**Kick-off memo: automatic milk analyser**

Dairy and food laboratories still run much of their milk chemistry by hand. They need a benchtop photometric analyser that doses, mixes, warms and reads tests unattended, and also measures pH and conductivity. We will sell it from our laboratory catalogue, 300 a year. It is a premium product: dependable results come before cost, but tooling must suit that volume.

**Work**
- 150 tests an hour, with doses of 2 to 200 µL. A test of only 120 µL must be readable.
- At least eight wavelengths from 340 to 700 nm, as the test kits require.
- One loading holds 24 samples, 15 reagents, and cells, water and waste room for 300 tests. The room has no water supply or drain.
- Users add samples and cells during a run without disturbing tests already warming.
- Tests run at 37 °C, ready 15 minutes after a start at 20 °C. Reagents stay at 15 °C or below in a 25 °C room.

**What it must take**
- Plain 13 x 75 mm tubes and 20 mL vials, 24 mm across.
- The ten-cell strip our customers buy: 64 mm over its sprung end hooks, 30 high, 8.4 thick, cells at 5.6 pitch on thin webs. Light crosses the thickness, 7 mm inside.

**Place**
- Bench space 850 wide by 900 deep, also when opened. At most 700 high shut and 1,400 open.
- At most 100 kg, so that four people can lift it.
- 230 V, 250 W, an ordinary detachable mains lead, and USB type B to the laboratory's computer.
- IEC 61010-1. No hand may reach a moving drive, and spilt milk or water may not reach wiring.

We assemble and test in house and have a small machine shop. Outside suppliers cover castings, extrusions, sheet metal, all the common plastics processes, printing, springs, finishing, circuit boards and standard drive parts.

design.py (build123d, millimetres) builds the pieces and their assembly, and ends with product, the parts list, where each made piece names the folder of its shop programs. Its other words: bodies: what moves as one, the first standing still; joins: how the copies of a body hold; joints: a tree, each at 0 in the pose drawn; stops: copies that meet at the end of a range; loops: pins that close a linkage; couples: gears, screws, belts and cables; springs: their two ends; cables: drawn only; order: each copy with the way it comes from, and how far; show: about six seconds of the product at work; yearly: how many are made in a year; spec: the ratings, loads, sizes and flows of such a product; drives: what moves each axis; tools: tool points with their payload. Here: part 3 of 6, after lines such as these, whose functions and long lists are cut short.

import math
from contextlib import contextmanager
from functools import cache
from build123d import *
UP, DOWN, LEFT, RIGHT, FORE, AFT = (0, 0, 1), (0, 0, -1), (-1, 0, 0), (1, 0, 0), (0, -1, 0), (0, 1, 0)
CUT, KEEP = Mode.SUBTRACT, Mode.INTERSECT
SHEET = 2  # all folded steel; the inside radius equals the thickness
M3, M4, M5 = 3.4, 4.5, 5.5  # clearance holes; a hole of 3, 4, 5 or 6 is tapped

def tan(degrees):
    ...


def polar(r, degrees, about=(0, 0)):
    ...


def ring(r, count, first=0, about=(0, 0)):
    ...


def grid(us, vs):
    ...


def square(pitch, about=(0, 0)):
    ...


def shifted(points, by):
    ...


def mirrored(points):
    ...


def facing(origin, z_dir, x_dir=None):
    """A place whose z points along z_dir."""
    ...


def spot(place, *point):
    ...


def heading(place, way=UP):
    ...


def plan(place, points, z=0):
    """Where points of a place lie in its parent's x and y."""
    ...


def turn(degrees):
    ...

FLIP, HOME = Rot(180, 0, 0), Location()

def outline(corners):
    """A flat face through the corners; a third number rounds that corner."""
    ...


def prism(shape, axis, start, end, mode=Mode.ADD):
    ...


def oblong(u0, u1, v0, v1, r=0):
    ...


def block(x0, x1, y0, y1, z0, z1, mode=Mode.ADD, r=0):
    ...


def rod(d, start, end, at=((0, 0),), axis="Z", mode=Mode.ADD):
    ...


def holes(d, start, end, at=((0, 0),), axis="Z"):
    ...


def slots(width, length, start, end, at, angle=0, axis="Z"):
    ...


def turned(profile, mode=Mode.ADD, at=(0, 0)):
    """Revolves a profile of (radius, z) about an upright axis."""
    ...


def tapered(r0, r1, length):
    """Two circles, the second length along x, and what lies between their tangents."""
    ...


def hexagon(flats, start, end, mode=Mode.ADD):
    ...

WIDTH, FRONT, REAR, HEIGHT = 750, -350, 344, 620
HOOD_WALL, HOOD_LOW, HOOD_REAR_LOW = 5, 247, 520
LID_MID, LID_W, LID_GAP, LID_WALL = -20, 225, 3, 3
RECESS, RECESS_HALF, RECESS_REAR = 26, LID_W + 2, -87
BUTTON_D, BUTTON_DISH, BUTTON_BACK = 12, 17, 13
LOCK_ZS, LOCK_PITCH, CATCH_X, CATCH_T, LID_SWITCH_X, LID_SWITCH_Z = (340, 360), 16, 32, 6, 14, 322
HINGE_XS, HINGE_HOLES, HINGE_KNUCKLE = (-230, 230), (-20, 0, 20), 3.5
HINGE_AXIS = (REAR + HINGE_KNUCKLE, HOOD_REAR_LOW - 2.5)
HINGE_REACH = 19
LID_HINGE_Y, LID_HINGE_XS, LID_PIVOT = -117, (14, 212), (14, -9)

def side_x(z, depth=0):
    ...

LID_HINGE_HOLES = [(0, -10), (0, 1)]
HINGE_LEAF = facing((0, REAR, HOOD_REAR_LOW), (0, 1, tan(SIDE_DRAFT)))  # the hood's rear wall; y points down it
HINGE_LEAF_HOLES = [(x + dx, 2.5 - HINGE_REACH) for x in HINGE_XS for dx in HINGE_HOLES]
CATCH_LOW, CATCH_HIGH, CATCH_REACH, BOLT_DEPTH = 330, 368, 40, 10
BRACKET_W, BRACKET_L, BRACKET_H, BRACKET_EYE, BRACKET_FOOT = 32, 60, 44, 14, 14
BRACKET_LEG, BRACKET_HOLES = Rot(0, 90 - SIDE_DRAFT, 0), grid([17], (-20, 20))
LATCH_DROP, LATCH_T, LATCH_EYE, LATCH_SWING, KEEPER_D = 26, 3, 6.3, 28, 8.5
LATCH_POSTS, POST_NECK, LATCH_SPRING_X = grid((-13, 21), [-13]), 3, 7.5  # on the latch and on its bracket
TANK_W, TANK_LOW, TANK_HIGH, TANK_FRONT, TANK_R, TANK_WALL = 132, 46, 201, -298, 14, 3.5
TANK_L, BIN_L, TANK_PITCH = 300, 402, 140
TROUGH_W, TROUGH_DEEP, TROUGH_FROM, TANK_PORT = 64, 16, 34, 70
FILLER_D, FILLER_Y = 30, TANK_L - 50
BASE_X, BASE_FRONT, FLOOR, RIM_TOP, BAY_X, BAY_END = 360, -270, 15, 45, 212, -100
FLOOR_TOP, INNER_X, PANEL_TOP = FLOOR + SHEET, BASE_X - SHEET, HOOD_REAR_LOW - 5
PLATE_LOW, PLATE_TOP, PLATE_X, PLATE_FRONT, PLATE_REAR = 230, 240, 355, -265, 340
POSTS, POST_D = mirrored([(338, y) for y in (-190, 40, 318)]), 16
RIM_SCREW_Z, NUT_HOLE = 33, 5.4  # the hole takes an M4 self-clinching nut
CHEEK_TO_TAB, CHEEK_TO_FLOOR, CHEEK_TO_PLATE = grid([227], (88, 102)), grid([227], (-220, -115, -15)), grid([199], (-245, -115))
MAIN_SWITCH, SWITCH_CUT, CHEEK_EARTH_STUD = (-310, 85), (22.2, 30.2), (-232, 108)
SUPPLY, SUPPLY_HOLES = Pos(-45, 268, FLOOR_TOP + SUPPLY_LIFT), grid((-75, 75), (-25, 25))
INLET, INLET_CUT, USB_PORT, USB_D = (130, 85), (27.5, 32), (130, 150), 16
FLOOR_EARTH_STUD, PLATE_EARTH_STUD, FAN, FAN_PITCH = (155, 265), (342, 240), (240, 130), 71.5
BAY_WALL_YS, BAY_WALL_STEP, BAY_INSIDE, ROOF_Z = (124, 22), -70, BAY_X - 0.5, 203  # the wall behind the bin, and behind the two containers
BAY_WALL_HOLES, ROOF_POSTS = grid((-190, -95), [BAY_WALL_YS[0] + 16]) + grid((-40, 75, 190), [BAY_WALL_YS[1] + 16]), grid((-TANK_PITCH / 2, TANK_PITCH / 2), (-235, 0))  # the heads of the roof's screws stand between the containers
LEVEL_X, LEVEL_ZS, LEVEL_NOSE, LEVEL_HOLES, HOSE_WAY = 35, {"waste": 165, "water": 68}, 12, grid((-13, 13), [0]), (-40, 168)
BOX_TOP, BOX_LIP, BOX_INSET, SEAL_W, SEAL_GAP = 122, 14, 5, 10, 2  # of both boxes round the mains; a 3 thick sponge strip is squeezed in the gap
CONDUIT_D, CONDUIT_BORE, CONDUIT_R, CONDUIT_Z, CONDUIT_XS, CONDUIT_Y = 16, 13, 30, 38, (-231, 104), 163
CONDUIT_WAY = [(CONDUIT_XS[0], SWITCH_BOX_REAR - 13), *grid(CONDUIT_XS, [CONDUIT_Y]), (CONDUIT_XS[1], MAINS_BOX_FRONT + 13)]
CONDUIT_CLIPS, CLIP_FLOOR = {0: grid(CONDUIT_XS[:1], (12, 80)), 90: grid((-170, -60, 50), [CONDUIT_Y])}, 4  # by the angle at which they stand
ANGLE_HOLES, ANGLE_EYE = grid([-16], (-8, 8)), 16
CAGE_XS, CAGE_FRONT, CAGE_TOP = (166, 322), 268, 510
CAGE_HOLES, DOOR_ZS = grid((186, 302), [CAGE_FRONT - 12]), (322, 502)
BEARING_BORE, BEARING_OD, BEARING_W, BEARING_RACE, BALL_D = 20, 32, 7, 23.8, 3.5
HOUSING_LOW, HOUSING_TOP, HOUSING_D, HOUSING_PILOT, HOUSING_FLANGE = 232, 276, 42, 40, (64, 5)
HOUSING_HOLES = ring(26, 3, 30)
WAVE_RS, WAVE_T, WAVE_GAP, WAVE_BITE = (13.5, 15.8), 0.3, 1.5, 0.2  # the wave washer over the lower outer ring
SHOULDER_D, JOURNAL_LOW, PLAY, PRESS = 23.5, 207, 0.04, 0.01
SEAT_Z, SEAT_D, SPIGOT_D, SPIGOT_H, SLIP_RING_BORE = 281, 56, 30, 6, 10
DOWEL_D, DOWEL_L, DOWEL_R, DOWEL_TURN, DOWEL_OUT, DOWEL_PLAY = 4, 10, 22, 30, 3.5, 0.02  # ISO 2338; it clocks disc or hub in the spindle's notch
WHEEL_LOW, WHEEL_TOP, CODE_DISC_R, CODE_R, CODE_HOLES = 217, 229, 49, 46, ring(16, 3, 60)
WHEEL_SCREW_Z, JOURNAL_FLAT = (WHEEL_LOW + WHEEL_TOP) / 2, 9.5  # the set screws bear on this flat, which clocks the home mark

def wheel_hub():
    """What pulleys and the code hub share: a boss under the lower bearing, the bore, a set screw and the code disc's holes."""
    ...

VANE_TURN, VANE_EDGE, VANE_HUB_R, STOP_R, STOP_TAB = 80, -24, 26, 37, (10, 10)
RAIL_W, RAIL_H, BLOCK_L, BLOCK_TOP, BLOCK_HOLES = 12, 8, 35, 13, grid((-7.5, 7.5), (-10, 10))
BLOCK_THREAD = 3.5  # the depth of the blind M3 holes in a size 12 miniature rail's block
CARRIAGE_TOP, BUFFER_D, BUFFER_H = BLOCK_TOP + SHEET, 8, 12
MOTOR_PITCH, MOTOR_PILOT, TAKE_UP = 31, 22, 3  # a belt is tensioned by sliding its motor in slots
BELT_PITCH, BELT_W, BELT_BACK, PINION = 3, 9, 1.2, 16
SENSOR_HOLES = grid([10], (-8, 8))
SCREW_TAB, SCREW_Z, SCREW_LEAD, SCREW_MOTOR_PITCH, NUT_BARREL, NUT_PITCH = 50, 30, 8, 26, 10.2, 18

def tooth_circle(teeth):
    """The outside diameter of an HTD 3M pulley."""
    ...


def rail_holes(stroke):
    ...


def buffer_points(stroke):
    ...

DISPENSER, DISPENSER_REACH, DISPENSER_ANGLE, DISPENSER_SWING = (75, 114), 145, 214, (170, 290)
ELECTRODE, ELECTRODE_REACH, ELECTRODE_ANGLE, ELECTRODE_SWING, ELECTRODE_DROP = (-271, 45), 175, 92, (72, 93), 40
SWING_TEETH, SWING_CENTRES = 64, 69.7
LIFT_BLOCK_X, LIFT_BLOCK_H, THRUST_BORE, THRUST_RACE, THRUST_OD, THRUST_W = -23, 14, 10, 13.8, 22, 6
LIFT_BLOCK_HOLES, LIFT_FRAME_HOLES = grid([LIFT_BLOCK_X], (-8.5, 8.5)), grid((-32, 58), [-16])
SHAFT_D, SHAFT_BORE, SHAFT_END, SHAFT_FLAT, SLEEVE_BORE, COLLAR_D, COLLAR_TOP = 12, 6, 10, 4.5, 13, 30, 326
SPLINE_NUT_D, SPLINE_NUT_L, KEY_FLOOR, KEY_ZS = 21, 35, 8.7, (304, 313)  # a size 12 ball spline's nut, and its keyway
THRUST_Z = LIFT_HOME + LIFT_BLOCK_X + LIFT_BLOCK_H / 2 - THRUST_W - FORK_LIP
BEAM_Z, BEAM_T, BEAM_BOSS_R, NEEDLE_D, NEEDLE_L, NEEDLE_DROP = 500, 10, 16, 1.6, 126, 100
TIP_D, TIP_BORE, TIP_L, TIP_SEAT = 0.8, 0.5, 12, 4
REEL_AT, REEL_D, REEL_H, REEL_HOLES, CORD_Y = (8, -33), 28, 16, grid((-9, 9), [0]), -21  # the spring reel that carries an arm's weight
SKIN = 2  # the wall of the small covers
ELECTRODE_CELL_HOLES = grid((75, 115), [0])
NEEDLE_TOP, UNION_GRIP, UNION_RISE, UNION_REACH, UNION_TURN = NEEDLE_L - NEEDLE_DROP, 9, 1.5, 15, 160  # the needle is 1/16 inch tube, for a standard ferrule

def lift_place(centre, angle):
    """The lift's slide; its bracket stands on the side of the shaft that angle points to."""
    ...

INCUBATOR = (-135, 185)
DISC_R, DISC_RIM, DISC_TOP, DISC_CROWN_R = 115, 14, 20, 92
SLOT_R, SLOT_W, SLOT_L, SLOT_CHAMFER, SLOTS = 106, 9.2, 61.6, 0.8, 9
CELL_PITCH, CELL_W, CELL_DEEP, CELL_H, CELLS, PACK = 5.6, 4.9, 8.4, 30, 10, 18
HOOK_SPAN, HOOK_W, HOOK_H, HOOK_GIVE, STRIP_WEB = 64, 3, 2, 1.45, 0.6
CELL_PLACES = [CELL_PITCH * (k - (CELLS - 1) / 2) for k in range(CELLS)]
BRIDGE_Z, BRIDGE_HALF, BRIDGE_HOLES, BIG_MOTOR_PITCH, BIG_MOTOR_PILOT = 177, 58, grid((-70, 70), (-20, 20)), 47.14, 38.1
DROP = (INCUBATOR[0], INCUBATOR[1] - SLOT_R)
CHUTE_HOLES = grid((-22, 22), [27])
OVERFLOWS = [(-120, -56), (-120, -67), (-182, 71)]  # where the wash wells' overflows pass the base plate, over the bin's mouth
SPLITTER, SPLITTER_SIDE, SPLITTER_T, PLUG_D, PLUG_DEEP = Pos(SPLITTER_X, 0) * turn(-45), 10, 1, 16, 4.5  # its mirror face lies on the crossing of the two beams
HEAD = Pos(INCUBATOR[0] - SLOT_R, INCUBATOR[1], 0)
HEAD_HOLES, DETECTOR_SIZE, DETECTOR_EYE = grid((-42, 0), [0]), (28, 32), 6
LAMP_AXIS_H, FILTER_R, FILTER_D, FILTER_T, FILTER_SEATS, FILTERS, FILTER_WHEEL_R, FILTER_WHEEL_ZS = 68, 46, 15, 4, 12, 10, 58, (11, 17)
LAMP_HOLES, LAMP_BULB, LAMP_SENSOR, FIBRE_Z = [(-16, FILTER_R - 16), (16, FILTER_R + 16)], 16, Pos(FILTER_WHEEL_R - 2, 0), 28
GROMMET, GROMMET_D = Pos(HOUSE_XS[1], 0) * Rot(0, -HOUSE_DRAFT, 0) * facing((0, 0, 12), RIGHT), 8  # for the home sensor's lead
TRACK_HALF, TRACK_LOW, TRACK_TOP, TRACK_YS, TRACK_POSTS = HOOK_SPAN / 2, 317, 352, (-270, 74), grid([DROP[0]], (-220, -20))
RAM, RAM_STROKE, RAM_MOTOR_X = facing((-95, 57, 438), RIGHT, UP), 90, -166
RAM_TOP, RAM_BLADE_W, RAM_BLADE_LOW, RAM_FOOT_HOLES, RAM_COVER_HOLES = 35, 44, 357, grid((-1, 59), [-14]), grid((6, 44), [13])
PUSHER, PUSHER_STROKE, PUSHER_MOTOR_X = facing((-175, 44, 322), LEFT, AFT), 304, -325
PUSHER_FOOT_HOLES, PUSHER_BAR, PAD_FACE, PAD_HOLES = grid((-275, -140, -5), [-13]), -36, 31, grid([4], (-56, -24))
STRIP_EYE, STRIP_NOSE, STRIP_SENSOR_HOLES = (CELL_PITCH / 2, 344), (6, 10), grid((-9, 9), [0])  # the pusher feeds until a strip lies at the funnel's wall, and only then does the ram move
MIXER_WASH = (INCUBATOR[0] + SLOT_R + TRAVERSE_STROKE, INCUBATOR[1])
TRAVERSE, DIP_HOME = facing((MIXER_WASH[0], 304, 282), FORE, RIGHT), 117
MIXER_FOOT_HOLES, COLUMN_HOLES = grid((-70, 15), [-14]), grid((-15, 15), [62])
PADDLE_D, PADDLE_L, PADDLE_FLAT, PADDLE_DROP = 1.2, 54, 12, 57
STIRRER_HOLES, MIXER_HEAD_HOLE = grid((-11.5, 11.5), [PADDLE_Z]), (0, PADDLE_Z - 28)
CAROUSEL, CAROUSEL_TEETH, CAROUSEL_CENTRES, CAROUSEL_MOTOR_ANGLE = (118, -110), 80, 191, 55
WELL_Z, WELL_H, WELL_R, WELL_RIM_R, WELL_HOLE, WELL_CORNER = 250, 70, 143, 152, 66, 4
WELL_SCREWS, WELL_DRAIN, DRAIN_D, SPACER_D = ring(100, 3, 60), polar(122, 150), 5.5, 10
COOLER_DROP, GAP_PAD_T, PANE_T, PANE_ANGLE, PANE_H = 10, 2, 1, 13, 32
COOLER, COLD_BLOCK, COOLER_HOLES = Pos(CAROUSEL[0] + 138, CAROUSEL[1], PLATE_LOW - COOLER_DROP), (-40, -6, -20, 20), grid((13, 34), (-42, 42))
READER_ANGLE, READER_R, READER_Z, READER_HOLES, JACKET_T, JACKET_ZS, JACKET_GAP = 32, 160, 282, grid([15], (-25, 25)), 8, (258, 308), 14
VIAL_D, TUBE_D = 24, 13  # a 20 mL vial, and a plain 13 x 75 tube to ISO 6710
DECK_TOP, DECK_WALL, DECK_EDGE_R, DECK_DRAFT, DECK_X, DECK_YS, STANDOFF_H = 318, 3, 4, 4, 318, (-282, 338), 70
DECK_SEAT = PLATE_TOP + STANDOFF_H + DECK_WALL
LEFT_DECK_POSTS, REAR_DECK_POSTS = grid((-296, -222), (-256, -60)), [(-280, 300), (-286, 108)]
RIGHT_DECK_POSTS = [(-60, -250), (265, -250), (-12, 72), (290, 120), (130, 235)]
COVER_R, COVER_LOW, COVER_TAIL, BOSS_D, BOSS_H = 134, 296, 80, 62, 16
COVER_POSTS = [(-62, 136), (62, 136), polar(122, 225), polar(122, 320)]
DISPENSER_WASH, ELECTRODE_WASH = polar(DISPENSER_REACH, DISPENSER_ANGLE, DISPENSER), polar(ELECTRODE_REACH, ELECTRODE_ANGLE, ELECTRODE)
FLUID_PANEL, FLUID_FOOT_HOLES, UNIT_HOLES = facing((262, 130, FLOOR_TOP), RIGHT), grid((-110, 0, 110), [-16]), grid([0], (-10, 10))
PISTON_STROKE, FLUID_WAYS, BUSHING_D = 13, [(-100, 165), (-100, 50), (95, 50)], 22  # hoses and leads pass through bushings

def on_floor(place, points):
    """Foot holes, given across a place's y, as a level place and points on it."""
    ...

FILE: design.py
# ---- Base plate

ARM_LAYOUT = {"dispenser": (DISPENSER, 0, 90, 270), "electrode": (ELECTRODE, 90, 270, 146)}  # axis, and the sides of lift, swing motor and sensor; home is at 214 and at 92
ARMS = {"dispenser": (DISPENSER_REACH, DISPENSER_ANGLE, DISPENSER_SWING, 0), "electrode": (ELECTRODE_REACH, ELECTRODE_ANGLE, ELECTRODE_SWING, ELECTRODE_DROP)}
OVERTRAVEL = 1 + math.degrees(math.asin((STOP_TAB[0] + BUFFER_D) / 2 / STOP_R))
SWING_BUFFERS = {name: [polar(STOP_R, end + VANE_TURN + side * OVERTRAVEL, ARM_LAYOUT[name][0]) for side, end in zip((-1, 1), arm[2])] for name, arm in ARMS.items()}
AXES = [CAROUSEL, INCUBATOR, DISPENSER, ELECTRODE]
PLATE_MOTORS = [polar(CAROUSEL_CENTRES, CAROUSEL_MOTOR_ANGLE, CAROUSEL), *[polar(SWING_CENTRES, motor, axis) for axis, _, motor, _ in ARM_LAYOUT.values()]]
MOTOR_SLOTS = [(square(MOTOR_PITCH, at), angle) for at, angle in zip(PLATE_MOTORS, (CAROUSEL_MOTOR_ANGLE, *[layout[2] for layout in ARM_LAYOUT.values()]))]
CODE_SENSORS = [Pos(*axis, PLATE_LOW) * turn(side) * Pos(CODE_R, 0) * FLIP for axis, side in zip(AXES, (235, 90, *[layout[3] for layout in ARM_LAYOUT.values()]))]
READER = Pos(*CAROUSEL, PLATE_TOP) * turn(READER_ANGLE) * Pos(READER_R, 0)
WASH_WELLS = [Pos(*DISPENSER_WASH, PLATE_TOP) * turn(45), Pos(*MIXER_WASH, PLATE_TOP) * turn(90), Pos(*ELECTRODE_WASH, PLATE_TOP) * turn(100)]
SPRING_TOP, SPRING_FOOT, SPRING_BUSH = (200, 522), (100, PLATE_TOP + ANGLE_EYE), 20
REST = (-242, PLATE_TOP + BUFFER_H + BRACKET_H - BRACKET_EYE)


def bracket_place(side, eye):
    top = eye[1] + BRACKET_EYE
    return Pos(side * side_x(top, HOOD_WALL), eye[0], top) * turn(90 - 90 * side)


SPRING_LEGS = [bracket_place(side, SPRING_TOP) * BRACKET_LEG for side in (-1, 1)]
SPRING_X = spot(bracket_place(1, SPRING_TOP), SHEET - BRACKET_W + SPRING_BUSH / 2, 0, 0)[0]
KEEPER_X = spot(bracket_place(1, REST), SHEET - BRACKET_W + 6, 0, 0)[0]
ANCHORS = [Pos(side * (SPRING_X + SPRING_BUSH / 2), SPRING_FOOT[0], PLATE_TOP) * turn(90 - 90 * side) for side in (-1, 1)] + [Pos(KEEPER_X, REST[0], PLATE_TOP)]
HOOD_RESTS = mirrored([(328, REST[0] + 23)])
HOOD_SWITCH, HOOD_SWITCH_HOLES = Pos(-309, REST[0] + 18, PLATE_TOP), grid([0], (-20, 20))
HOOD_MAGNET, LID_MAGNET = (20, 10, 6), (10, 4, 3)  # each lies beside its reed and along it, and gives about 4 mT there; the hood's lies on steel, which takes most of its flux
STANDOFFS = LEFT_DECK_POSTS + REAR_DECK_POSTS + RIGHT_DECK_POSTS + shifted(COVER_POSTS, INCUBATOR)
LIFT_FEET = [[tuple(spot(lift_place(axis, side), 0, y, z)[:2]) for y, z in LIFT_FRAME_HOLES] for axis, side, _, _ in ARM_LAYOUT.values()]
RAM_FEET = [tuple(spot(RAM, 0, y, z)[:2]) for y, z in RAM_FOOT_HOLES]
PUSHER_FEET, MIXER_FEET = on_floor(PUSHER, PUSHER_FOOT_HOLES)[1], on_floor(TRAVERSE, MIXER_FOOT_HOLES)[1]
CABLE_HOLES = [(-336, 204), (-305, 260), (5, 85), (30, 250), (-75, -40), (-250, 285), (-315, -15), (-320, -100), (-320, -140)]
PLATE_OPENINGS = [
    oblong(DROP[0] - 34, DROP[0] + 34, DROP[1] - 10, DROP[1] + 12, 5),
    oblong(COOLER.position.X + COLD_BLOCK[0] - 2, COOLER.position.X + COLD_BLOCK[1] + 2, CAROUSEL[1] + COLD_BLOCK[2] - 2, CAROUSEL[1] + COLD_BLOCK[3] + 2, 5),
    oblong(CAGE_XS[0] + 12, CAGE_XS[1] - 12, CAGE_FRONT + 8, PLATE_REAR - 14, 8),
]
PLATE_HOLES = {
    3: [p for place in CODE_SENSORS for p in plan(place, SENSOR_HOLES)],
    4: [*[p for axis in AXES for p in shifted(HOUSING_HOLES, axis)], *shifted(WELL_SCREWS, CAROUSEL), *plan(READER, READER_HOLES), *RAM_FEET, *PUSHER_FEET, *MIXER_FEET,
        *[p for place in ANCHORS for p in plan(place, ANGLE_HOLES)], *HOOD_RESTS, *plan(HOOD_SWITCH, HOOD_SWITCH_HOLES), *STANDOFFS, *CAGE_HOLES,
        *mirrored(CHEEK_TO_PLATE), *ROOF_POSTS, *LIFT_FEET[0], *LIFT_FEET[1], *SWING_BUFFERS["dispenser"], *SWING_BUFFERS["electrode"], *shifted(BRIDGE_HOLES, INCUBATOR), *shifted(CHUTE_HOLES, DROP), PLATE_EARTH_STUD],
    5: OVERFLOWS,
    M4: [*plan(HEAD, HEAD_HOLES), *TRACK_POSTS, *plan(COOLER, COOLER_HOLES)],
    M5: [*POSTS, DISPENSER_WASH, MIXER_WASH, ELECTRODE_WASH],
    14: shifted([WELL_DRAIN], CAROUSEL),
    BUSHING_D: CABLE_HOLES,
    MOTOR_PILOT + TAKE_UP + 1: PLATE_MOTORS,
    HOUSING_PILOT: AXES,
}


@cache
def make_base_plate():
    with BuildPart() as plate:
        block(-PLATE_X, PLATE_X, PLATE_FRONT, PLATE_REAR, PLATE_LOW, PLATE_TOP, r=4)
        for opening in PLATE_OPENINGS:
            prism(opening, "Z", PLATE_LOW, PLATE_TOP, CUT)
        for d, points in PLATE_HOLES.items():
            holes(d, PLATE_LOW, PLATE_TOP, points)
        for points, angle in MOTOR_SLOTS:
            slots(M3, M3 + TAKE_UP, PLATE_LOW, PLATE_TOP, points, angle)
    return plate.part


# ---- Bought parts, by their outsides

HEADS = {("button", 3): (5.7, 1.65, 2), ("button", 4): (7.6, 2.2, 2.5), ("cap", 3): (5.5, 3, 2.5), ("cap", 5): (8.5, 5, 4)}  # across, high, socket


def make_screw(head, d, length):
    across_head, high, socket = HEADS[head, d]
    r = across_head / 2
    crown = [(r, 0.3), (r * 0.8, high * 0.65), (r * 0.48, high)] if head == "button" else [(r, high - 0.1 * d), (r - 0.1 * d, high)]
    with BuildPart() as screw:
        turned([(0, -length), (0.38 * d, -length), (d / 2, 0.12 * d - length), (d / 2, 0), (r, 0), *crown, (0, high)])
        hexagon(socket, high * 0.4, high, CUT)
    return screw.part


def make_set_screw(d, length):
    with BuildPart() as screw:
        turned([(0, -length), (0.38 * d, -length), (d / 2, 0.12 * d - length), (d / 2, 0), (0, 0)])
        hexagon(d / 2, -0.39 * length, 0, CUT)
    return screw.part


def make_tapping_screw(d, length):
    r, head, high, arm = d / 2, 0.95 * d, 0.82 * d, 0.12 * d
    with BuildPart() as screw:
        turned([(0, -length), (0.1 * d, -length), (r, 0.8 * d - length), (r, 0), (head, 0), (head, 0.6 * high), (0.65 * head, high), (0, high)])
        block(-r, r, -arm, arm, high / 2, high, CUT)
        block(-arm, arm, -r, r, high / 2, high, CUT)
    return screw.part


LUG_REACH, LUG_Z = 15, 3


def make_earth_stud():
    """Its one lug points to +y."""
    with BuildPart() as stud:
        prism([polar(4 - 0.6 * (k % 2), 15 * k) for k in range(24)], "Z", 0, 0.6)  # the toothed washer
        rod(7.6, 0.6, 2.2)
        block(-1.5, 1.5, 2, 10, 1, 1.8)
        rod(4, LUG_REACH - 7, LUG_REACH, [(0, LUG_Z)], "Y")
        rod(4, -5, 0)
        turned([(0, 2.2), (3.5, 2.2), (3.5, 5.8), (3.1, 6.2), (0, 6.2)])
        hexagon(3, 3.8, 6.2, CUT)
    return stud.part


def make_clinch_nut():
    with BuildPart() as nut:
        turned([(2, -0.9), (NUT_HOLE / 2, -0.9), (NUT_HOLE / 2, 0), (3.95, 0), (3.95, 2), (2, 2)])
    return nut.part


def make_nut():
    with BuildPart() as nut:
        hexagon(8, 0, 4.7)
        holes(5, 0, 4.7)
    return nut.part


def make_ring(bore, outside, high):
    with BuildPart() as body:
        rod(outside, 0, high)
        if bore:
            holes(bore, 0, high)
    return body.part


def make_shaft_clip():
    with BuildPart() as clip:
        rod(16, 0, 1)
        holes(8, 0, 1)
        block(0, 8, -3.3, 3.3, 0, 1, CUT)
    return clip.part


def make_standoff(high):
    with BuildPart() as standoff:
        hexagon(7, 0, high)
        rod(4, -8, 0)
        holes(4, high - 10, high)
    return standoff.part


def make_level_switch():
    """It senses the liquid through a container's rear wall."""
    with BuildPart() as switch:
        block(-18, 18, -8, 8, 0, 10, r=3)
        rod(LEVEL_NOSE, TANK_FRONT + TANK_L + 0.5 - BAY_WALL_YS[1] - SHEET, 0)
        holes(4, 0, 8, LEVEL_HOLES)
    return switch.part


def make_foot():
    with BuildPart() as foot:
        turned([(2.65, 0), (15, 0), (12.5, -FLOOR, 1.5), (5.5, -FLOOR), (5.5, -4.2), (2.65, -4.2)])
    return foot.part


def make_buffer():
    with BuildPart() as buffer:
        rod(BUFFER_D, 0, BUFFER_H)
        rod(4, -4, 0)
    return buffer.part


def make_stepper(side, length, pitch, bolt, pilot, shaft):
    """NEMA ICS 16 flange on z = 0; the socket is at -y."""
    with BuildPart() as motor:
        block(-side / 2, side / 2, -side / 2, side / 2, -length, 0)
        chamfer(motor.edges().filter_by(Axis.Z), side / 14)
        for z in (-8, 9 - length):
            with BuildPart(mode=CUT):
                block(-side, side, -side, side, z - 0.3, z + 0.3)
                block(0.4 - side / 2, side / 2 - 0.4, 0.4 - side / 2, side / 2 - 0.4, z - 0.3, z + 0.3, CUT, side / 7)
        rod(pilot, 0, 1.6)
        block(-8, 8, -side / 2 - 5, -side / 2, 1 - length, 7 - length)
        holes(shaft + 0.1, -7.1, 2)
        holes(bolt, -5 - 2 * (bolt - 3), 0, square(pitch))
    return motor.part


BIG_MOTOR, ENCODER_D, ENCODER_H = (56.4, 56), 40, 16


def make_incubator_stepper():
    """The encoder's socket is at -x."""
    back = -BIG_MOTOR[1]
    with BuildPart() as motor:
        add(make_stepper(*BIG_MOTOR, BIG_MOTOR_PITCH, 4, BIG_MOTOR_PILOT, 8))
        rod(ENCODER_D, back - ENCODER_H, back)
        block(-ENCODER_D / 2 - 5, 0, -8, 8, back - ENCODER_H + 2, back - 2)
    return motor.part


def make_motor_shaft(d, length, flat):
    with BuildPart() as shaft:
        turned([(0, -7), (d / 2, -7), (d / 2, length - 0.3), (d / 2 - 0.3, length), (0, length)])
        if flat:
            block(d / 2 - 0.5, d, -d, d, length - flat, length, CUT)
    return shaft.part


def make_screw_nut():
    with BuildPart() as nut:
        rod(24, 0, 3.5)
        rod(NUT_BARREL, -SHEET, 13)
        holes(8.1, -SHEET, 13)
        holes(3, 0, 3.5, mirrored([(NUT_PITCH / 2, 0)]))
    return nut.part


BALL_ROWS = grid([0], (-SHAFT_D / 2 - 0.3, SHAFT_D / 2 + 0.3))


def make_spline_nut():
    low = COLLAR_TOP - SPLINE_NUT_L
    with BuildPart() as nut:
        rod(SPLINE_NUT_D, low, COLLAR_TOP)
        holes(SHAFT_D + PLAY, low, COLLAR_TOP)
        rod(2.36, low, COLLAR_TOP, BALL_ROWS)
        slots(3, 15, -SPLINE_NUT_D, -KEY_FLOOR, [(0, sum(KEY_ZS) / 2)], 90, "X")
    return nut.part

def make_spline_shaft():
    r, stub, end, bore, top, low = SHAFT_D / 2, (THRUST_BORE + PRESS) / 2, SHAFT_END / 2 - PRESS, SHAFT_BORE / 2, BEAM_Z + BEAM_T + 2, THRUST_Z - 4
    groove = [(stub, THRUST_Z - 1.05), (4, THRUST_Z - 1.05), (4, THRUST_Z), (stub, THRUST_Z)]  # DIN 6799 8
    with BuildPart() as shaft:
        turned([(bore, low), (stub - 0.5, low), (stub, low + 0.5), *groove, (stub, THRUST_Z + THRUST_W), (r, THRUST_Z + THRUST_W), (r, BEAM_Z), (end, BEAM_Z), (end, top - 0.5), (end - 0.5, top), (bore, top)])
        holes(2.4, low, top, BALL_ROWS)
        prism(turn(-VANE_TURN) * outline(oblong(-r, -SHAFT_FLAT, -r, r)), "Z", BEAM_Z, top, CUT)  # clocks the beam
    return shaft.part


def make_crash_sensor():
    """It looks along +x, just over the needle holder's white top."""
    with BuildPart() as sensor:
        block(-5, 8, -4, 4, 0, 8, r=1)
        holes(2.5, 7.5, 8, [(0, 5.5)], "X")
        holes(3, 0, 6)
    return sensor.part


def toothed(teeth, low, high):
    """A flanged HTD 3M rim."""
    d = tooth_circle(teeth)
    with BuildSketch() as rim:
        Circle(d / 2)
        with PolarLocations(d / 2 - 0.3, teeth):
            Circle(0.95, mode=CUT)
    prism(rim.sketch, "Z", low + 1, high - 1)
    rod(d + 3.5, low, low + 1)
    rod(d + 3.5, high - 1, high)


def make_pinion():
    with BuildPart() as pinion:
        toothed(PINION, 0, 13)
        rod(13, 13, 20)
        holes(3, 0, 7, [(0, 16.5)], "X")
        holes(5, 0, 20)
    return pinion.part


def make_pulley(teeth):
    with BuildPart() as pulley:
        toothed(teeth, WHEEL_LOW, WHEEL_TOP)
        wheel_hub()
    return pulley.part


def make_idler():
    with BuildPart() as idler:
        toothed(PINION, 1.1, 13.9)
        holes(5.06, 0, 14)
    return idler.part


def make_idler_stud():
    with BuildPart() as stud:
        turned([(0, -3), (2, -3), (2, 0), (4, 0), (4, 1), (2.5, 1), (2.5, 14), (4, 14), (4, 16), (0, 16)])
        hexagon(3, 14, 16, CUT)
    return stud.part


def make_belt(teeth, centres):
    """The belt's back, from a pinion at the origin round a wheel along x."""
    # Its teeth are left off
    r0, r1 = tooth_circle(PINION) / 2, tooth_circle(teeth) / 2
    with BuildPart() as belt:
        prism(tapered(r0 + BELT_BACK, r1 + BELT_BACK, centres), "Z", 0, BELT_W)
        prism(tapered(r0, r1, centres), "Z", 0, BELT_W, CUT)
    return belt.part


def rail_section(play):
    half, waist, top = RAIL_W / 2 + play, RAIL_W / 2 - 1 + play, RAIL_H + play
    side = [(half, -play), (half, 3.6), (waist, 4.6), (waist, 5.4), (half, 6.4), (half, top)]
    return [*side, *[(-y, z) for y, z in side[::-1]]]


def make_rail(stroke):
    with BuildPart() as rail:
        prism(rail_section(0), "X", 0.5 - stroke - BLOCK_L / 2, BLOCK_L / 2 - 0.5)
        holes(3.5, 0, RAIL_H, rail_holes(stroke))
        holes(6, 3.5, RAIL_H, rail_holes(stroke))
    return rail.part


def make_rail_block():
    with BuildPart() as runner:
        block(-11, 11, -13.5, 13.5, 3, BLOCK_TOP)
        block(-BLOCK_L / 2, BLOCK_L / 2, -13, 13, 3, BLOCK_TOP - 0.5)
        prism(rail_section(0.05), "X", -BLOCK_L, BLOCK_L, CUT)
        holes(3, BLOCK_TOP - BLOCK_THREAD, BLOCK_TOP, BLOCK_HOLES)
    return runner.part


def make_home_sensor():
    """The beam crosses the slot on the z axis."""
    with BuildPart() as sensor:
        block(-4, 9, -3.5, 3.5, 0, 22)
        block(-4, 4, -4, 4, 10, 18, CUT)
        block(6, 14, -12, 12, 0, 3, r=2)
        block(9, 13, -3.5, 3.5, 8, 16)
        holes(M3, 0, 3, SENSOR_HOLES)
    return sensor.part


COUPLING_ZS, COUPLING_SCREWS = (188, 214), ((JOURNAL_FLAT, 210.5), (3.5, 193))


def make_coupling():
    low, high = COUPLING_ZS
    with BuildPart() as coupling:
        turned([(4, low), (15, low), (15, low + 10), (12, low + 11), (15, low + 13), (12, low + 15), (15, low + 17), (15, high), (10, high), (10, JOURNAL_LOW - 1), (4, JOURNAL_LOW - 1)])
        holes(4, 0, 15, [(0, z) for _, z in COUPLING_SCREWS], "X")
    return coupling.part


def make_slip_ring_case():
    with BuildPart() as case:
        rod(22, SEAT_Z + DISC_TOP + 1, DECK_SEAT + BOSS_H - DECK_WALL)
        holes(SLIP_RING_BORE + 0.1, SEAT_Z, DECK_SEAT + 0.1)
    return case.part


def make_slip_ring_core():
    r = SLIP_RING_BORE / 2
    with BuildPart() as core:
        turned([(0, 0), (r - 0.3, 0), (r + 0.09, 1), (r + 0.09, 10), (r, 10), (r, 36), (0, 36)])
    return core.part


def strip(along):
    """Ten cells on thin webs, with a springy hook at each end; along(s) is the place s from the middle, level with the hooks' underside."""
    tongue, top = CELL_PLACES[-1] + CELL_W / 2 + HOOK_GIVE, HOOK_H
    with BuildPart() as hook:
        prism([(-HOOK_GIVE - 0.3, -11), (STRIP_WEB, -11), (STRIP_WEB, top), (0, top), (0, -10), (-HOOK_GIVE - 0.3, -10)], "X", -HOOK_W / 2, HOOK_W / 2)
        prism([(-HOOK_W / 2, 0), (HOOK_W / 2, 0), (HOOK_W / 2, HOOK_SPAN / 2 - tongue, 1), (-HOOK_W / 2, HOOK_SPAN / 2 - tongue, 1)], "Z", 0, top)
    with BuildPart() as cells:
        with Locations(*[along(s) * Pos(0, 0, top - CELL_H / 2) for s in CELL_PLACES]):
            Box(CELL_DEEP, CELL_W, CELL_H)
        with Locations(*[along(s + CELL_PITCH / 2) * Pos(0, 0, top - 4) for s in CELL_PLACES[:-1]]):
            Box(STRIP_WEB, 1.2, 8)
        with Locations(*[along(s) * Pos(0, 0, top + 0.7 - CELL_H / 2) for s in CELL_PLACES]):
            Box(7, CELL_W - 1, CELL_H, mode=CUT)  # the light path is 7
        add([along(side * tongue) * turn(90 - 90 * side) * hook.part for side in (-1, 1)])
    return cells.part


def make_strip():
    """Bent to a slot; the origin is the incubator's axis."""
    return strip(lambda s: turn(math.degrees(s / SLOT_R)) * Pos(SLOT_R, 0))


def make_strip_pack():
    """The same strips, straight, under their tape. The origin lies midway along the first one's rear face, level with the hooks' underside."""
    straight = strip(lambda s: turn(90) * Pos(0, s))
    with BuildPart() as pack:
        block(CELL_PLACES[0] - CELL_W / 2, CELL_PLACES[-1] + CELL_W / 2, -PACK * CELL_DEEP, 0, HOOK_H, HOOK_H + 0.2)
        add([Pos(0, -CELL_DEEP * (k + 0.5)) * straight for k in range(PACK)])
    return pack.part


def make_reagent_vial():
    r = VIAL_D / 2
    with BuildPart() as vial:
        turned([(0, 0), (r, 0, 2), (r, 59), (7.5, 64), (7.5, 70), (6.5, 70), (6.5, 63.5), (r - 1, 58.5), (r - 1, 1, 1), (0, 1)])
    return vial.part


def make_sample_tube():
    r = TUBE_D / 2
    with BuildPart() as tube:
        turned([(0, 0), (r, 0, 4.5), (r, 75), (r - 1, 75), (r - 1, 1, 3.5), (0, 1)])
    return tube.part


def make_beam_splitter():
    with BuildPart() as glass:
        block(-SPLITTER_SIDE / 2, SPLITTER_SIDE / 2, 0, SPLITTER_T, 0, SPLITTER_SIDE)
    return glass.part


def make_hole_plug():
    with BuildPart() as plug:
        turned([(0, -4), (7.7, -4), (8.08, -3), (7.8, -2.6), (8.08, -2), (7.8, -1.6), (8.08, -1), (8.08, 0), (9.5, 0), (9.5, 0.8), (0, 0.8)])
    return plug.part


def make_fibre_ferrule():
    with BuildPart() as ferrule:
        rod(5, -5, 0)
        hexagon(8, 0, 8)
        rod(6, 8, 20)
    return ferrule.part


def make_flash_lamp():
    with BuildPart() as lamp:
        block(-22, 22, -22, 22, -46, 0)
        rod(LAMP_BULB, 0, 8)
        rod(7, 8, 11)
        holes(3, -6, 0, shifted(LAMP_HOLES, (0, -FILTER_R)))
    return lamp.part


def make_stirrer():
    with BuildPart() as motor:
        prism(oblong(-15, 15, -8, 8, 6), "Z", 0, 1.5)
        rod(16, 1.5, 26)
        holes(M3, 0, 1.5, [(y, 0) for y, _ in STIRRER_HOLES])
        holes(2.06, 0, 10.1)
    return motor.part


def make_stirrer_shaft():
    with BuildPart() as shaft:
        rod(2, -3, 10)
        rod(5, -10, -3)
        holes(PADDLE_D - PRESS, -10, PADDLE_L - PADDLE_DROP - SHEET)
    return shaft.part


def make_electrode_cell():
    with BuildPart() as cell:
        block(55, 132, -14, 14, 0, 38, r=4)
        rod(26, 38, 56, [(71, 0)])  # its pump
        rod(12, 38, 56, grid((98, 118), [0]))
        rod(7, 132, 137, [(8, 30)], "X")  # the fittings of its two tubes
        rod(7, 50, 55, [(7, 10)], "X")
        holes(3, 0, 6, ELECTRODE_CELL_HOLES)
    return cell.part


def make_barb(thread):
    with BuildPart() as barb:
        rod(5, -thread, 0)
        hexagon(8, 0, 3)
        turned([(0, 3), (2, 3), (2, 8), (2.6, 8), (1.8, 12), (0, 12)])
        holes(2.5, -thread, 12)
    return barb.part


def make_drain_spigot():
    with BuildPart() as spigot:
        r = DRAIN_D / 2 - 0.05
        turned([(1.5, -SHEET), (r, -SHEET), (r, 0), (5, 0), (5, 2), (2, 2), (2, 8), (2.6, 8), (1.8, 12), (1.5, 12)])
    return spigot.part


def make_spring_reel():
    with BuildPart() as reel:
        rod(REEL_D, 0, REEL_H)
        holes(3, 0, 6, REEL_HOLES)
    return reel.part


def make_bushing(panel):
    r = BUSHING_D / 2
    with BuildPart() as bushing:
        turned([(r - 1.5, -panel - 7), (r - 0.1, -panel - 7), (r - 0.1, 0), (r + 1.5, 0), (r + 1.5, 1.5), (r - 1.5, 1.5, 1)])
        barbs(r, panel, 3)
    return bushing.part


TANK_GRIP, SPIGOT = TANK_WALL + 0.7, 5  # every spigot and barb takes hose of 4 bore, 6 outside


def make_filler_plug():
    r = FILLER_D / 2
    with BuildPart() as plug:
        turned([(0, 0), (r - 1.5, 0), (r - 1.5, -12), (r - 0.1, -12), (r - 0.1, 0), (r + 3, 0), (r + 3, 1.5), (0, 1.5)])
        block(-5, 5, r, r + 12, 0, 1.5, r=2)  # the pull tab
        barbs(r, TANK_GRIP, 3)
    return plug.part


ELBOW_Z, ELBOW_REACH, DIP_TUBE = 11, 24, TANK_HIGH - TROUGH_DEEP - TANK_LOW - TANK_WALL - 3.5


def make_hose_coupling(tube):
    # The clip parts the elbow, with its hose, from the insert in the container; here they are one piece
    with BuildPart() as coupling:
        rod(11.8, -12, 0)
        rod(6, -tube, 0)
        barbs(6, TANK_GRIP, 2)
        hexagon(16, 0, 4)
        rod(14, 4, TROUGH_DEEP)
        block(-10, 0, -4, 4, 6, 9, r=1)  # the thumb clip
        rod(SPIGOT, 0, ELBOW_REACH, [(0, ELBOW_Z)], "Y")
        holes(4, -tube, ELBOW_Z + 2)
        holes(3.5, 0, ELBOW_REACH, [(0, ELBOW_Z)], "Y")
    return coupling.part


def make_metering_pump():
    """Stepper, guide and chamber, one above the other. Water enters the chamber at its side and leaves at the top."""
    with BuildPart() as pump:
        block(-21, 21, -65, 20, 0, 42, r=2)
        block(-15, 15, 20, 62, 6, 36, r=2)
        block(-10, 10, -20, PISTON_STROKE - 10, 10, 42, CUT)
        holes(5.06, -5, 52, [(0, 21)], "Y")
        holes(4, 0, 8, UNIT_HOLES)
        holes(2, 52, 62, [(0, 21)], "Y")
        holes(2, 21, 36, [(0, 45)])
    return pump.part


def make_metering_piston():
    with BuildPart() as piston:
        block(-9.9, 9.9, -20, -10, 10.1, 32)
        rod(5, -10, 38, [(0, 21)], "Y")
    return piston.part


def make_valve():
    with BuildPart() as valve:
        block(-12, 12, -15, 15, 0, 16, r=2)
        rod(20, 16, 46)
        rod(SPIGOT, 15, 22, grid((-5, 5), [8]), "Y")
        rod(7, -18, -12, [(0, 8)], "X")  # the tube's fitting
        holes(4, 0, 8, UNIT_HOLES)
    return valve.part


PUMP_PORTS = {"Wash": (-10, 10), "Waste": (-15, 0, 15)}


def make_pump(kind):
    ports = PUMP_PORTS[kind]
    with BuildPart() as pump:
        block(ports[0] - 6, ports[-1] + 6, -16, 26, 0, 32, r=3)
        rod(27, -58, -16, [(0, 16)], "Y")
        rod(SPIGOT, 26, 36, grid(ports, [18]), "Y")
        holes(4, 0, 8, UNIT_HOLES)
    return pump.part


def make_water_filter():
    with BuildPart() as cartridge:
        block(-8, 8, -16, 16, 0, 10, r=2)
        rod(26, -22, 22, [(0, 21)], "Y")
        rod(SPIGOT, -32, 32, [(0, 21)], "Y")
        holes(4, 0, 7, UNIT_HOLES)
    return cartridge.part


MANIFOLD_PORTS = grid([0], range(-22, 19, 10))


def make_manifold(tube_fitting):
    with BuildPart() as bar:
        block(-8, 8, -30, 16 + 10 * tube_fitting, 0, 20, r=2)
        rod(SPIGOT, 20, 28, MANIFOLD_PORTS[:4])
        if tube_fitting:
            rod(7, 20, 28, MANIFOLD_PORTS[4:])
        holes(4, 0, 7, UNIT_HOLES)
    return bar.part


def fan(low):
    """An 80 x 25 fan, standing on z = low."""
    with BuildPart() as body:
        block(-40, 40, -40, 40, low, low + 25, r=4)
        holes(76, low, low + 25)
        rod(35, low, low + 24)
        with Locations(*[turn(360 * k / 7) * Pos(28, 0, low + 13) * Rot(40, 0, 0) for k in range(7)]):
            Box(22, 20, 1.2)
    return body.part


def make_fan():
    with BuildPart() as unit:
        add(fan(0))
        holes(4, 0, 25, square(FAN_PITCH))
    return unit.part


def make_cooler():
    with BuildPart() as cooler:
        block(-40, 40, -50, 50, -36, 0)
        with Locations(*[(x, 0, -24) for x in range(-35, 36, 7)]):
            Box(5, 100, 30, mode=CUT)
        block(*COLD_BLOCK, 0, WELL_Z - GAP_PAD_T - COOLER.position.Z)
        add(fan(-61))
        holes(4, -8, 0, COOLER_HOLES)
    return cooler.part


def make_gap_pad():
    """Drawn as it is squeezed between the cold block and the well."""
    with BuildPart() as pad:
        block(*COLD_BLOCK, -GAP_PAD_T, 0)
    return pad.part


def make_barcode_reader():
    with BuildPart() as reader:
        block(0, 30, -19, 19, 0, 56, r=3)
        block(8, 22, -31, 31, 0, 3, r=3)
        block(0, 1.5, -13, 13, READER_Z - PLATE_TOP - 8, READER_Z - PLATE_TOP + 8, CUT)
        holes(M4, 0, 3, READER_HOLES)
    return reader.part


def make_power_supply():
    with BuildPart() as supply:
        block(-107.5, 90.5, -57.5, 57.5, 0, 30)
        block(90.5, 107.5, -45, 45, 0, 22)  # covered terminals
        holes(60, 28, 30, [(-65, 0)])
        slots(5, 90, 28, 30, grid(range(-15, 80, 10), [0]), 90)
        holes(4, 0, 7, SUPPLY_HOLES)
    return supply.part


def barbs(half, panel, width):
    """Two snaps that spring out behind a panel."""
    for side in (-1, 1):
        prism([(side * (half - 0.5), -panel - 0.05), (side * (half + 0.7), -panel - 0.05), (side * (half - 0.5), -panel - 7)], "Y", -width / 2, width / 2)


def make_mains_inlet():
    """IEC 60320 C14."""
    w, h = INLET_CUT[0] / 2, INLET_CUT[1] / 2
    with BuildPart() as inlet:
        block(-15.5, 15.5, -18, 18, 0, 3, r=2)
        block(0.2 - w, w - 0.2, 0.2 - h, h - 0.2, -24, 0, r=2)
        barbs(w, SHEET, 8)
        prism([(-12.3, -3.3), (12.3, -3.3), (12.3, 8.3), (7.3, 13.3), (-7.3, 13.3), (-12.3, 8.3)], "Z", -13.5, 3, CUT)
        block(-12, 12, -14, -6, 2, 3, CUT)  # fuse drawer
        with Locations((-7, 3, -15), (7, 3, -15), (0, 7, -15)):
            Box(2, 4, 32)
    return inlet.part


def make_usb_socket():
    """USB type B."""
    with BuildPart() as socket:
        rod(22, 0, 2.5)
        rod(USB_D - 0.2, -18, 0)
        barbs(USB_D / 2, SHEET, 3)
        block(-4.2, 4.2, -3.9, 3.9, -7, 2.5, CUT)
    return socket.part


ROCKER_TILT = 8


def make_main_switch():
    w, h = SWITCH_CUT[0] / 2, SWITCH_CUT[1] / 2
    with BuildPart() as housing:
        block(-12.5, 12.5, -16, 16, 0, 2.2, r=1)
        block(0.15 - w, w - 0.15, 0.15 - h, h - 0.15, -17, 0)
        barbs(w, SHEET, 8)
        block(-10.2, 10.2, -14, 14, -6, 2.2, CUT)
        holes(1.3, -10.7, 10.7, [(0, 1)], "X")
        with Locations(*[(x, y, -21) for x, y in grid((-5.5, 5.5), (0, 10))]):
            Box(6.3, 0.8, 9)
    return housing.part


def make_rocker():
    with BuildPart() as level:
        prism([(-13, -1), (13, -1), (13, 3.4, 1), (0, 1.6), (-13, 3.4, 1)], "X", -10, 10)
        rod(1.2, -10.6, 10.6, axis="X")
    with BuildPart() as rocker:
        add(Pos(0, 0, 1) * Rot(-ROCKER_TILT, 0, 0) * level.part)
    return rocker.part


def make_lid_button():
    """A dished bezel, sunk in the ledge, with the lit cap in its middle."""
    body, rim = BUTTON_D / 2 - 0.1, BUTTON_DISH / 2
    with BuildPart() as button:
        turned([(0, -20), (body, -20), (body, body - rim), (rim, 0), (rim, 0.3), (rim - 0.6, 0.3), (4, -2), (3.6, -2), (3.6, 0, 1.5), (0, 0)])
        barbs(BUTTON_D / 2, HOOD_WALL + 0.2, 2)
    return button.part


LOCK_FACE, LOCK_STROKE, BOLT_BEVEL, BEVEL_LEAN = -HOOD_WALL - 0.06, 10, 35, 20


def make_lid_lock():
    with BuildPart() as lock:
        block(-14, 14, -8, 8, LOCK_FACE - 16, LOCK_FACE)
        holes(6.06, -2 - LOCK_STROKE, 14, [(0, -HOOD_WALL - BOLT_DEPTH)], "X")
        holes(8, -2 - LOCK_STROKE, 0, [(0, -HOOD_WALL - BOLT_DEPTH)], "X")
        holes(3, LOCK_FACE - 4, LOCK_FACE, mirrored([(LOCK_PITCH / 2, 0)]))
    return lock.part


def make_lock_bolt():
    """Its bevel, on +z, is turned to where the closing lid's catch comes from."""
    tip = CATCH_X + 1
    with BuildPart() as bolt:
        rod(6, -2, tip, axis="X")
        rod(7.9, -2, 0, axis="X")
        prism([(tip, -2.5), (tip, 3.5), (tip - 6 * tan(BOLT_BEVEL), 3.5)], "Y", -4, 4, CUT)
    return bolt.part


def make_lid_switch():
    with BuildPart() as switch:
        block(-12, 12, -6, 6, LOCK_FACE - 7, LOCK_FACE, r=1)
        holes(3, LOCK_FACE - 5, LOCK_FACE, mirrored([(LOCK_PITCH / 2, 0)]))
    return switch.part


LID_OPEN, HOOD_OPEN = 98, 88


def make_lid_hinge_base():
    (y, z), seat = LID_PIVOT, 5 - RECESS
    with BuildPart() as base:
        block(-7, 7, -15, y + 5, -RECESS, seat)
        block(-7, -1, y - 5, y + 5, seat, z)
        rod(10, -7, -1, [LID_PIVOT], "X")
        rod(4, -1, 7, [LID_PIVOT], "X")
        prism([polar(5.4, -LID_OPEN, LID_PIVOT), polar(10, -LID_OPEN, LID_PIVOT), (y - 2.5, seat), (y - 8, seat), (y - 8, z - 6)], "X", -1, 7)  # its stop
        holes(3, -RECESS, seat, LID_HINGE_HOLES)
    return base.part


def make_lid_hinge_leaf():
    (y, z), top = LID_PIVOT, -LID_WALL - 0.1
    with BuildPart() as leaf:
        block(-7, 7, y - 36, y - 6, top - 3, top)
        prism([(y - 8, top), (y + 4, top), (y + 9, z + 3), (y + 9, z), (y - 4, z), (y - 8, top - 3)], "X", -0.9, 7)
        rod(10, -0.9, 7, [LID_PIVOT], "X")
        holes(4.04, -1, 7, [LID_PIVOT], "X")
    return leaf.part


def make_hood_hinge():
    y, z = HINGE_AXIS
    with BuildPart() as leaf:
        block(-30, 30, REAR, REAR + 2, z - 28, z - HINGE_KNUCKLE - 0.5)
        for x0, x1 in ((-30, -10), (10, 30)):
            block(x0, x1, REAR, REAR + 2, z - 6, z)
            rod(2 * HINGE_KNUCKLE, x0, x1, [HINGE_AXIS], "X")
        rod(3.5, -10, 10, [HINGE_AXIS], "X")
        holes(M4, REAR, REAR + 2, grid(HINGE_HOLES, [z - HINGE_REACH]), "Y")
    return leaf.part


def make_hood_hinge_leaf():
    with BuildPart() as flat:
        block(-30, 30, -26, -2, 0, 2)
        block(-9.9, 9.9, -3, 2, 0, 2)
        holes(M4, 0, 2, grid(HINGE_HOLES, [HINGE_LEAF_HOLES[0][1]]))
    with BuildPart() as leaf:
        add(HINGE_LEAF * flat.part)
        rod(2 * HINGE_KNUCKLE, -9.9, 9.9, [HINGE_AXIS], "X")
        holes(3.56, -10, 10, [HINGE_AXIS], "X")
    return leaf.part


def spring_length(opened):
    """Between a gas spring's eyes, with the hood so far open."""
    top = Vector(*SPRING_TOP) - Vector(*HINGE_AXIS)
    return (top.rotate(Axis.Z, -opened) + Vector(*HINGE_AXIS) - Vector(*SPRING_FOOT)).length


PISTON_Z, SPRING_STROKE = 38, spring_length(HOOD_OPEN) - spring_length(0)


def make_gas_spring():
    end = PISTON_Z + SPRING_STROKE
    with BuildPart() as tube:
        turned([(0, 5), (3.5, 5), (3.5, 14), (7.5, 16), (7.5, end + 9), (3.03, end + 9), (3.03, end), (6, end), (6, 22), (0, 22)])
        rod(16, -4, 4, axis="X")
        holes(8.1, -4, 4, axis="X")
    return tube.part


def make_gas_spring_rod():
    eye = spring_length(0)
    with BuildPart() as piston:
        turned([(0, PISTON_Z - 6), (5.97, PISTON_Z - 6), (5.97, PISTON_Z), (3, PISTON_Z), (3, eye - 5), (0, eye - 5)])
        rod(16, -4, 4, [(0, eye)], "X")
        holes(8.1, -4, 4, [(0, eye)], "X")
    return piston.part


def make_spring_pivot():
    half = SPRING_BUSH / 2
    with BuildPart() as bush:
        turned([(2.5, -half), (6, -half), (6, -4.1), (4, -4.1), (4, 4.1), (6, 4.1), (6, half), (2.5, half)])
    return bush.part


def make_latch_pivot():
    with BuildPart() as screw:
        turned([(0, -8), (2.5, -8), (2.5, 0), (3, 0), (3, LATCH_T + 0.4), (5, LATCH_T + 0.4), (5, 6), (0, 6)])
        hexagon(3, 4, 6, CUT)
    return screw.part


def make_spring_post():
    with BuildPart() as anchor:
        rod(POST_NECK, -2.8, 11.2)
        hexagon(5.5, 0, 0.7)
        rod(5, 11.2, 12.5)
    return anchor.part


def make_magnet(long, wide, high):
    with BuildPart() as magnet:
        block(-long / 2, long / 2, -wide / 2, wide / 2, 0, high)
    return magnet.part


def make_seal(length):
    """Drawn as it is squeezed."""
    with BuildPart() as seal:
        block(-length / 2, length / 2, -SEAL_W / 2, SEAL_W / 2, 0, SEAL_GAP)
    return seal.part


def make_conduit():
    # Its corrugations are left off
    with BuildPart() as conduit:
        with BuildLine(Plane.XY.offset(CONDUIT_Z)):
            FilletPolyline(*CONDUIT_WAY, radius=CONDUIT_R)
        with BuildSketch(Plane((*CONDUIT_WAY[0], CONDUIT_Z), z_dir=AFT)):
            Circle(CONDUIT_D / 2)
            Circle(CONDUIT_BORE / 2, mode=CUT)
        sweep()
    return conduit.part


def make_conduit_clip():
    middle, half = CONDUIT_Z - FLOOR_TOP, CONDUIT_D / 2 + 1.5
    with BuildPart() as clip:
        block(-6, 6, -6, 6, 0, middle)
        rod(2 * half, -6, 6, [(0, middle)], "Y")
        holes(CONDUIT_D, -6, 6, [(0, middle)], "Y")
        block(-half, half, -6, 6, middle + 3.5, middle + half, CUT)
        holes(M4, 0, CLIP_FLOOR)
        holes(8.5, CLIP_FLOOR, middle)
    return clip.part


def make_grommet():
    r = GROMMET_D / 2
    with BuildPart() as grommet:
        turned([(1.5, -SKIN - 1.5), (r, -SKIN - 1.5), (r + 1, -SKIN), (r, -SKIN), (r, 0), (r + 1.5, 0), (r + 1.5, 1.5, 1), (1.5, 1.5)])
    return grommet.part


def make_dowel():
    r = DOWEL_D / 2
    with BuildPart() as pin:
        turned([(0, 0), (r - 0.4, 0), (r, 0.4), (r, DOWEL_L - 0.4), (r - 0.4, DOWEL_L), (0, DOWEL_L)])
    return pin.part


def ball_row(play, mode):
    with Locations((0, 0, BEARING_W / 2)):
        Torus((BEARING_BORE + BEARING_OD) / 4, (BALL_D + play) / 2, mode=mode)


def make_bearing_inner_ring():
    with BuildPart() as race:
        add(make_ring(BEARING_BORE, BEARING_RACE, BEARING_W))
        ball_row(0.1, CUT)
    return race.part


def make_bearing_outer_ring():
    # With its shields, and the balls as one ring
    with BuildPart() as race:
        add(make_ring(BEARING_RACE + 0.1, BEARING_OD, BEARING_W))
        ball_row(0, Mode.ADD)
    return race.part


def make_wave_washer():
    """Three waves, drawn a little into the ring that they press on."""
    rise = (WAVE_GAP + WAVE_BITE - WAVE_T) / 2
    rims = [Edge.make_spline([Vector(*polar(r, angle), rise * (1 + math.cos(math.radians(3 * angle))) - WAVE_BITE) for angle in range(0, 360, 15)], periodic=True) for r in WAVE_RS]
    with BuildPart() as washer:
        add(Solid.extrude(Face.make_surface_from_curves(*rims), (0, 0, WAVE_T)))
    return washer.part


def make_elbow_union():
    """Its origin is the needle's end; the tube leaves along +x."""
    side = [(0, UNION_RISE)]
    with BuildPart() as union:
        turned([(0, -5), (5, -5), (5, 4.5), (4, 5.5), (0, 5.5)])
        hexagon(6, -UNION_GRIP, -5)
        rod(7, 0, UNION_REACH - 4, side, "X")
        prism(ring(3.3, 6, 0, side[0]), "X", UNION_REACH - 4, UNION_REACH)
        holes(NEEDLE_D, -UNION_GRIP, 0)
        holes(TIP_D, 0, UNION_RISE + 0.6)
        holes(1, 0, UNION_REACH, side, "X")
        holes(2, UNION_REACH - UNION_GRIP, UNION_REACH, side, "X")
    return union.part


def make_strip_sensor():
    """It looks along -z, through the funnel's wall."""
    with BuildPart() as sensor:
        block(-13, 13, -5, 5, 0, 3, r=2)
        block(-5, 5, -5, 5, 3, 10)
        rod(STRIP_NOSE[0], -STRIP_NOSE[1], 0)
        holes(M3, 0, 3, STRIP_SENSOR_HOLES)
    return sensor.part


def make_hood_switch():
    with BuildPart() as switch:
        block(-7, 7, -14, 14, 0, 20, r=1)
        block(-6, 6, -26, 26, 0, 3, r=3)
        holes(M4, 0, 3, HOOD_SWITCH_HOLES)
    return switch.part


# ---- Putting it together. Each call places copies, gives them to a body and adds a step to the order

PLACES, BODIES, BENCHES, MARKS = {}, {"frame": []}, [[]], {}
JOINS, JOINTS, STOPS, LOOPS, COUPLES, SPRINGS, DRIVES, TOOLS = [], [], [], [], [], [], [], []
PANEL_SCREW = "Panel screw, serrated"  # it cuts through the paint, so that each panel is earthed
DRIVE_SCREW, CARRIAGE_SCREW, RAIL_SCREW, SET_SCREW, SMALL_SET_SCREW, KEY_SCREW = [name + ", thread lock" for name in ("Drive screw", "Carriage screw", "Rail screw", "Set screw M4", "Set screw M3", "Spline nut screw")]


def copies(kind, piece):
    return [place * piece for place in PLACES[kind]]


def step(names, way, travel, **words):
    how = {} if "path" in words or "in_place" in words else {"from": list(way), "travel": travel}
    BENCHES[-1].append({"put": names, **how, **words} if BENCHES[-1] else {"put": names})


def unit(*parts, way=UP, travel=100, **words):
    """Parts (kind, place, body) that go in at one step."""
    names = []
    for kind, place, body in parts:
        PLACES.setdefault(kind, []).append(place)
        names.append(f"{kind}-{len(PLACES[kind])}")
        BODIES.setdefault(body, []).append(names[-1])
    step(names, way, travel, **words)
    return names


def put(kind, place=HOME, way=UP, body="frame", travel=100, **words):
    """One copy; way is in its own place's frame."""
    return unit((kind, place, body), way=heading(place, way), travel=travel, **words)[0]


def seats(place, points, at, way=UP):
    """Places on the face of a place that lies at `at` along way's axis; their z points along way."""
    axis = [abs(v) for v in way].index(1)
    return [place * facing((*point[:axis], at, *point[axis:]), way) for point in points]


def fit(kind, place, points, at, way=UP, body="frame", travel=18, **words):
    """Screws and the like, at points of a face."""
    return unit(*[(kind, seat, body) for seat in seats(place, points, at, way)], way=heading(place, way), travel=travel, **words)


@contextmanager
def group(name, way=UP, travel=100, **words):
    BENCHES.append([])
    yield
    steps = BENCHES.pop()
    BENCHES[-1].append({"group": name, "steps": steps})
    step(["@" + name], way, travel, **words)


def join(how, *pairs):
    JOINS.extend([a, b, how] for a, b in pairs)


def clinch(panel, points, at, way):
    """Self-clinching nuts on the face of a panel that looks along way."""
    join("press", *[(nut, panel) for nut in fit("Clinch nut", HOME, points, at, way, travel=6)])


def joint(name, kind, on, place, axis=UP, span=None, moves=None, **words):
    JOINTS.append({"name": name, "type": kind, "on": on, "moves": moves or name, "at": spot(place, 0, 0, 0), "axis": heading(place, axis), **({"range": [round(v, 2) for v in span]} if span else {}), **words})


def stop(name, at, *between):
    STOPS.append({"joint": name, "at": round(at, 2), "between": list(between)})


def drive(name, motor, rated, peak, speed):
    DRIVES.append({"joint": name, "by": list(motor), "rated": round(rated, 3), "peak": round(peak, 3), "speed": speed, "brake": False})


HOLDING = {"Stepper": 0.55, "Incubator stepper": 1.2, "Screw stepper": 0.12}  # N m; half of it is taken as rated
BELT_LEAD = PINION * BELT_PITCH


def belt_force(share):
    return share * HOLDING["Stepper"] * 2000 * math.pi / BELT_LEAD


def fit_sensor(place, way=RIGHT, body="frame"):
    put("Home sensor", place, way, body, 12)
    fit("Screw M3x6", place, SENSOR_HOLES, 3, body=body)


def fit_rail(name, kind, slide, stroke, at, on):
    """A rail with its block and both buffers, and the slide's joint."""
    _, runner = unit((kind + " rail", slide, on), (kind + " rail block", slide * Pos(at, 0), name), way=heading(slide))
    hidden = [p for p in rail_holes(stroke) if abs(p[0] - at) < BLOCK_L / 2 + 3.5]
    fit(RAIL_SCREW, slide, [p for p in rail_holes(stroke) if p not in hidden], 3.5, body=on)
    fit(RAIL_SCREW, slide, hidden, 3.5, body=on, aside={runner: heading(slide, (-45, 0, 0))})
    for buffer, end in zip(fit("Buffer", slide, buffer_points(stroke), 0, body=on), (-at, -stroke - at)):
        stop(name, end, runner, buffer)
    joint(name, "slide", on, slide * Pos(at, 0, RAIL_H), RIGHT, (-stroke - at, -at))


def fit_stepper(place, rotor, socket=90):
    return unit(("Stepper", place * turn(socket), "frame"), ("Stepper shaft", place, rotor), way=heading(place, DOWN), travel=30)
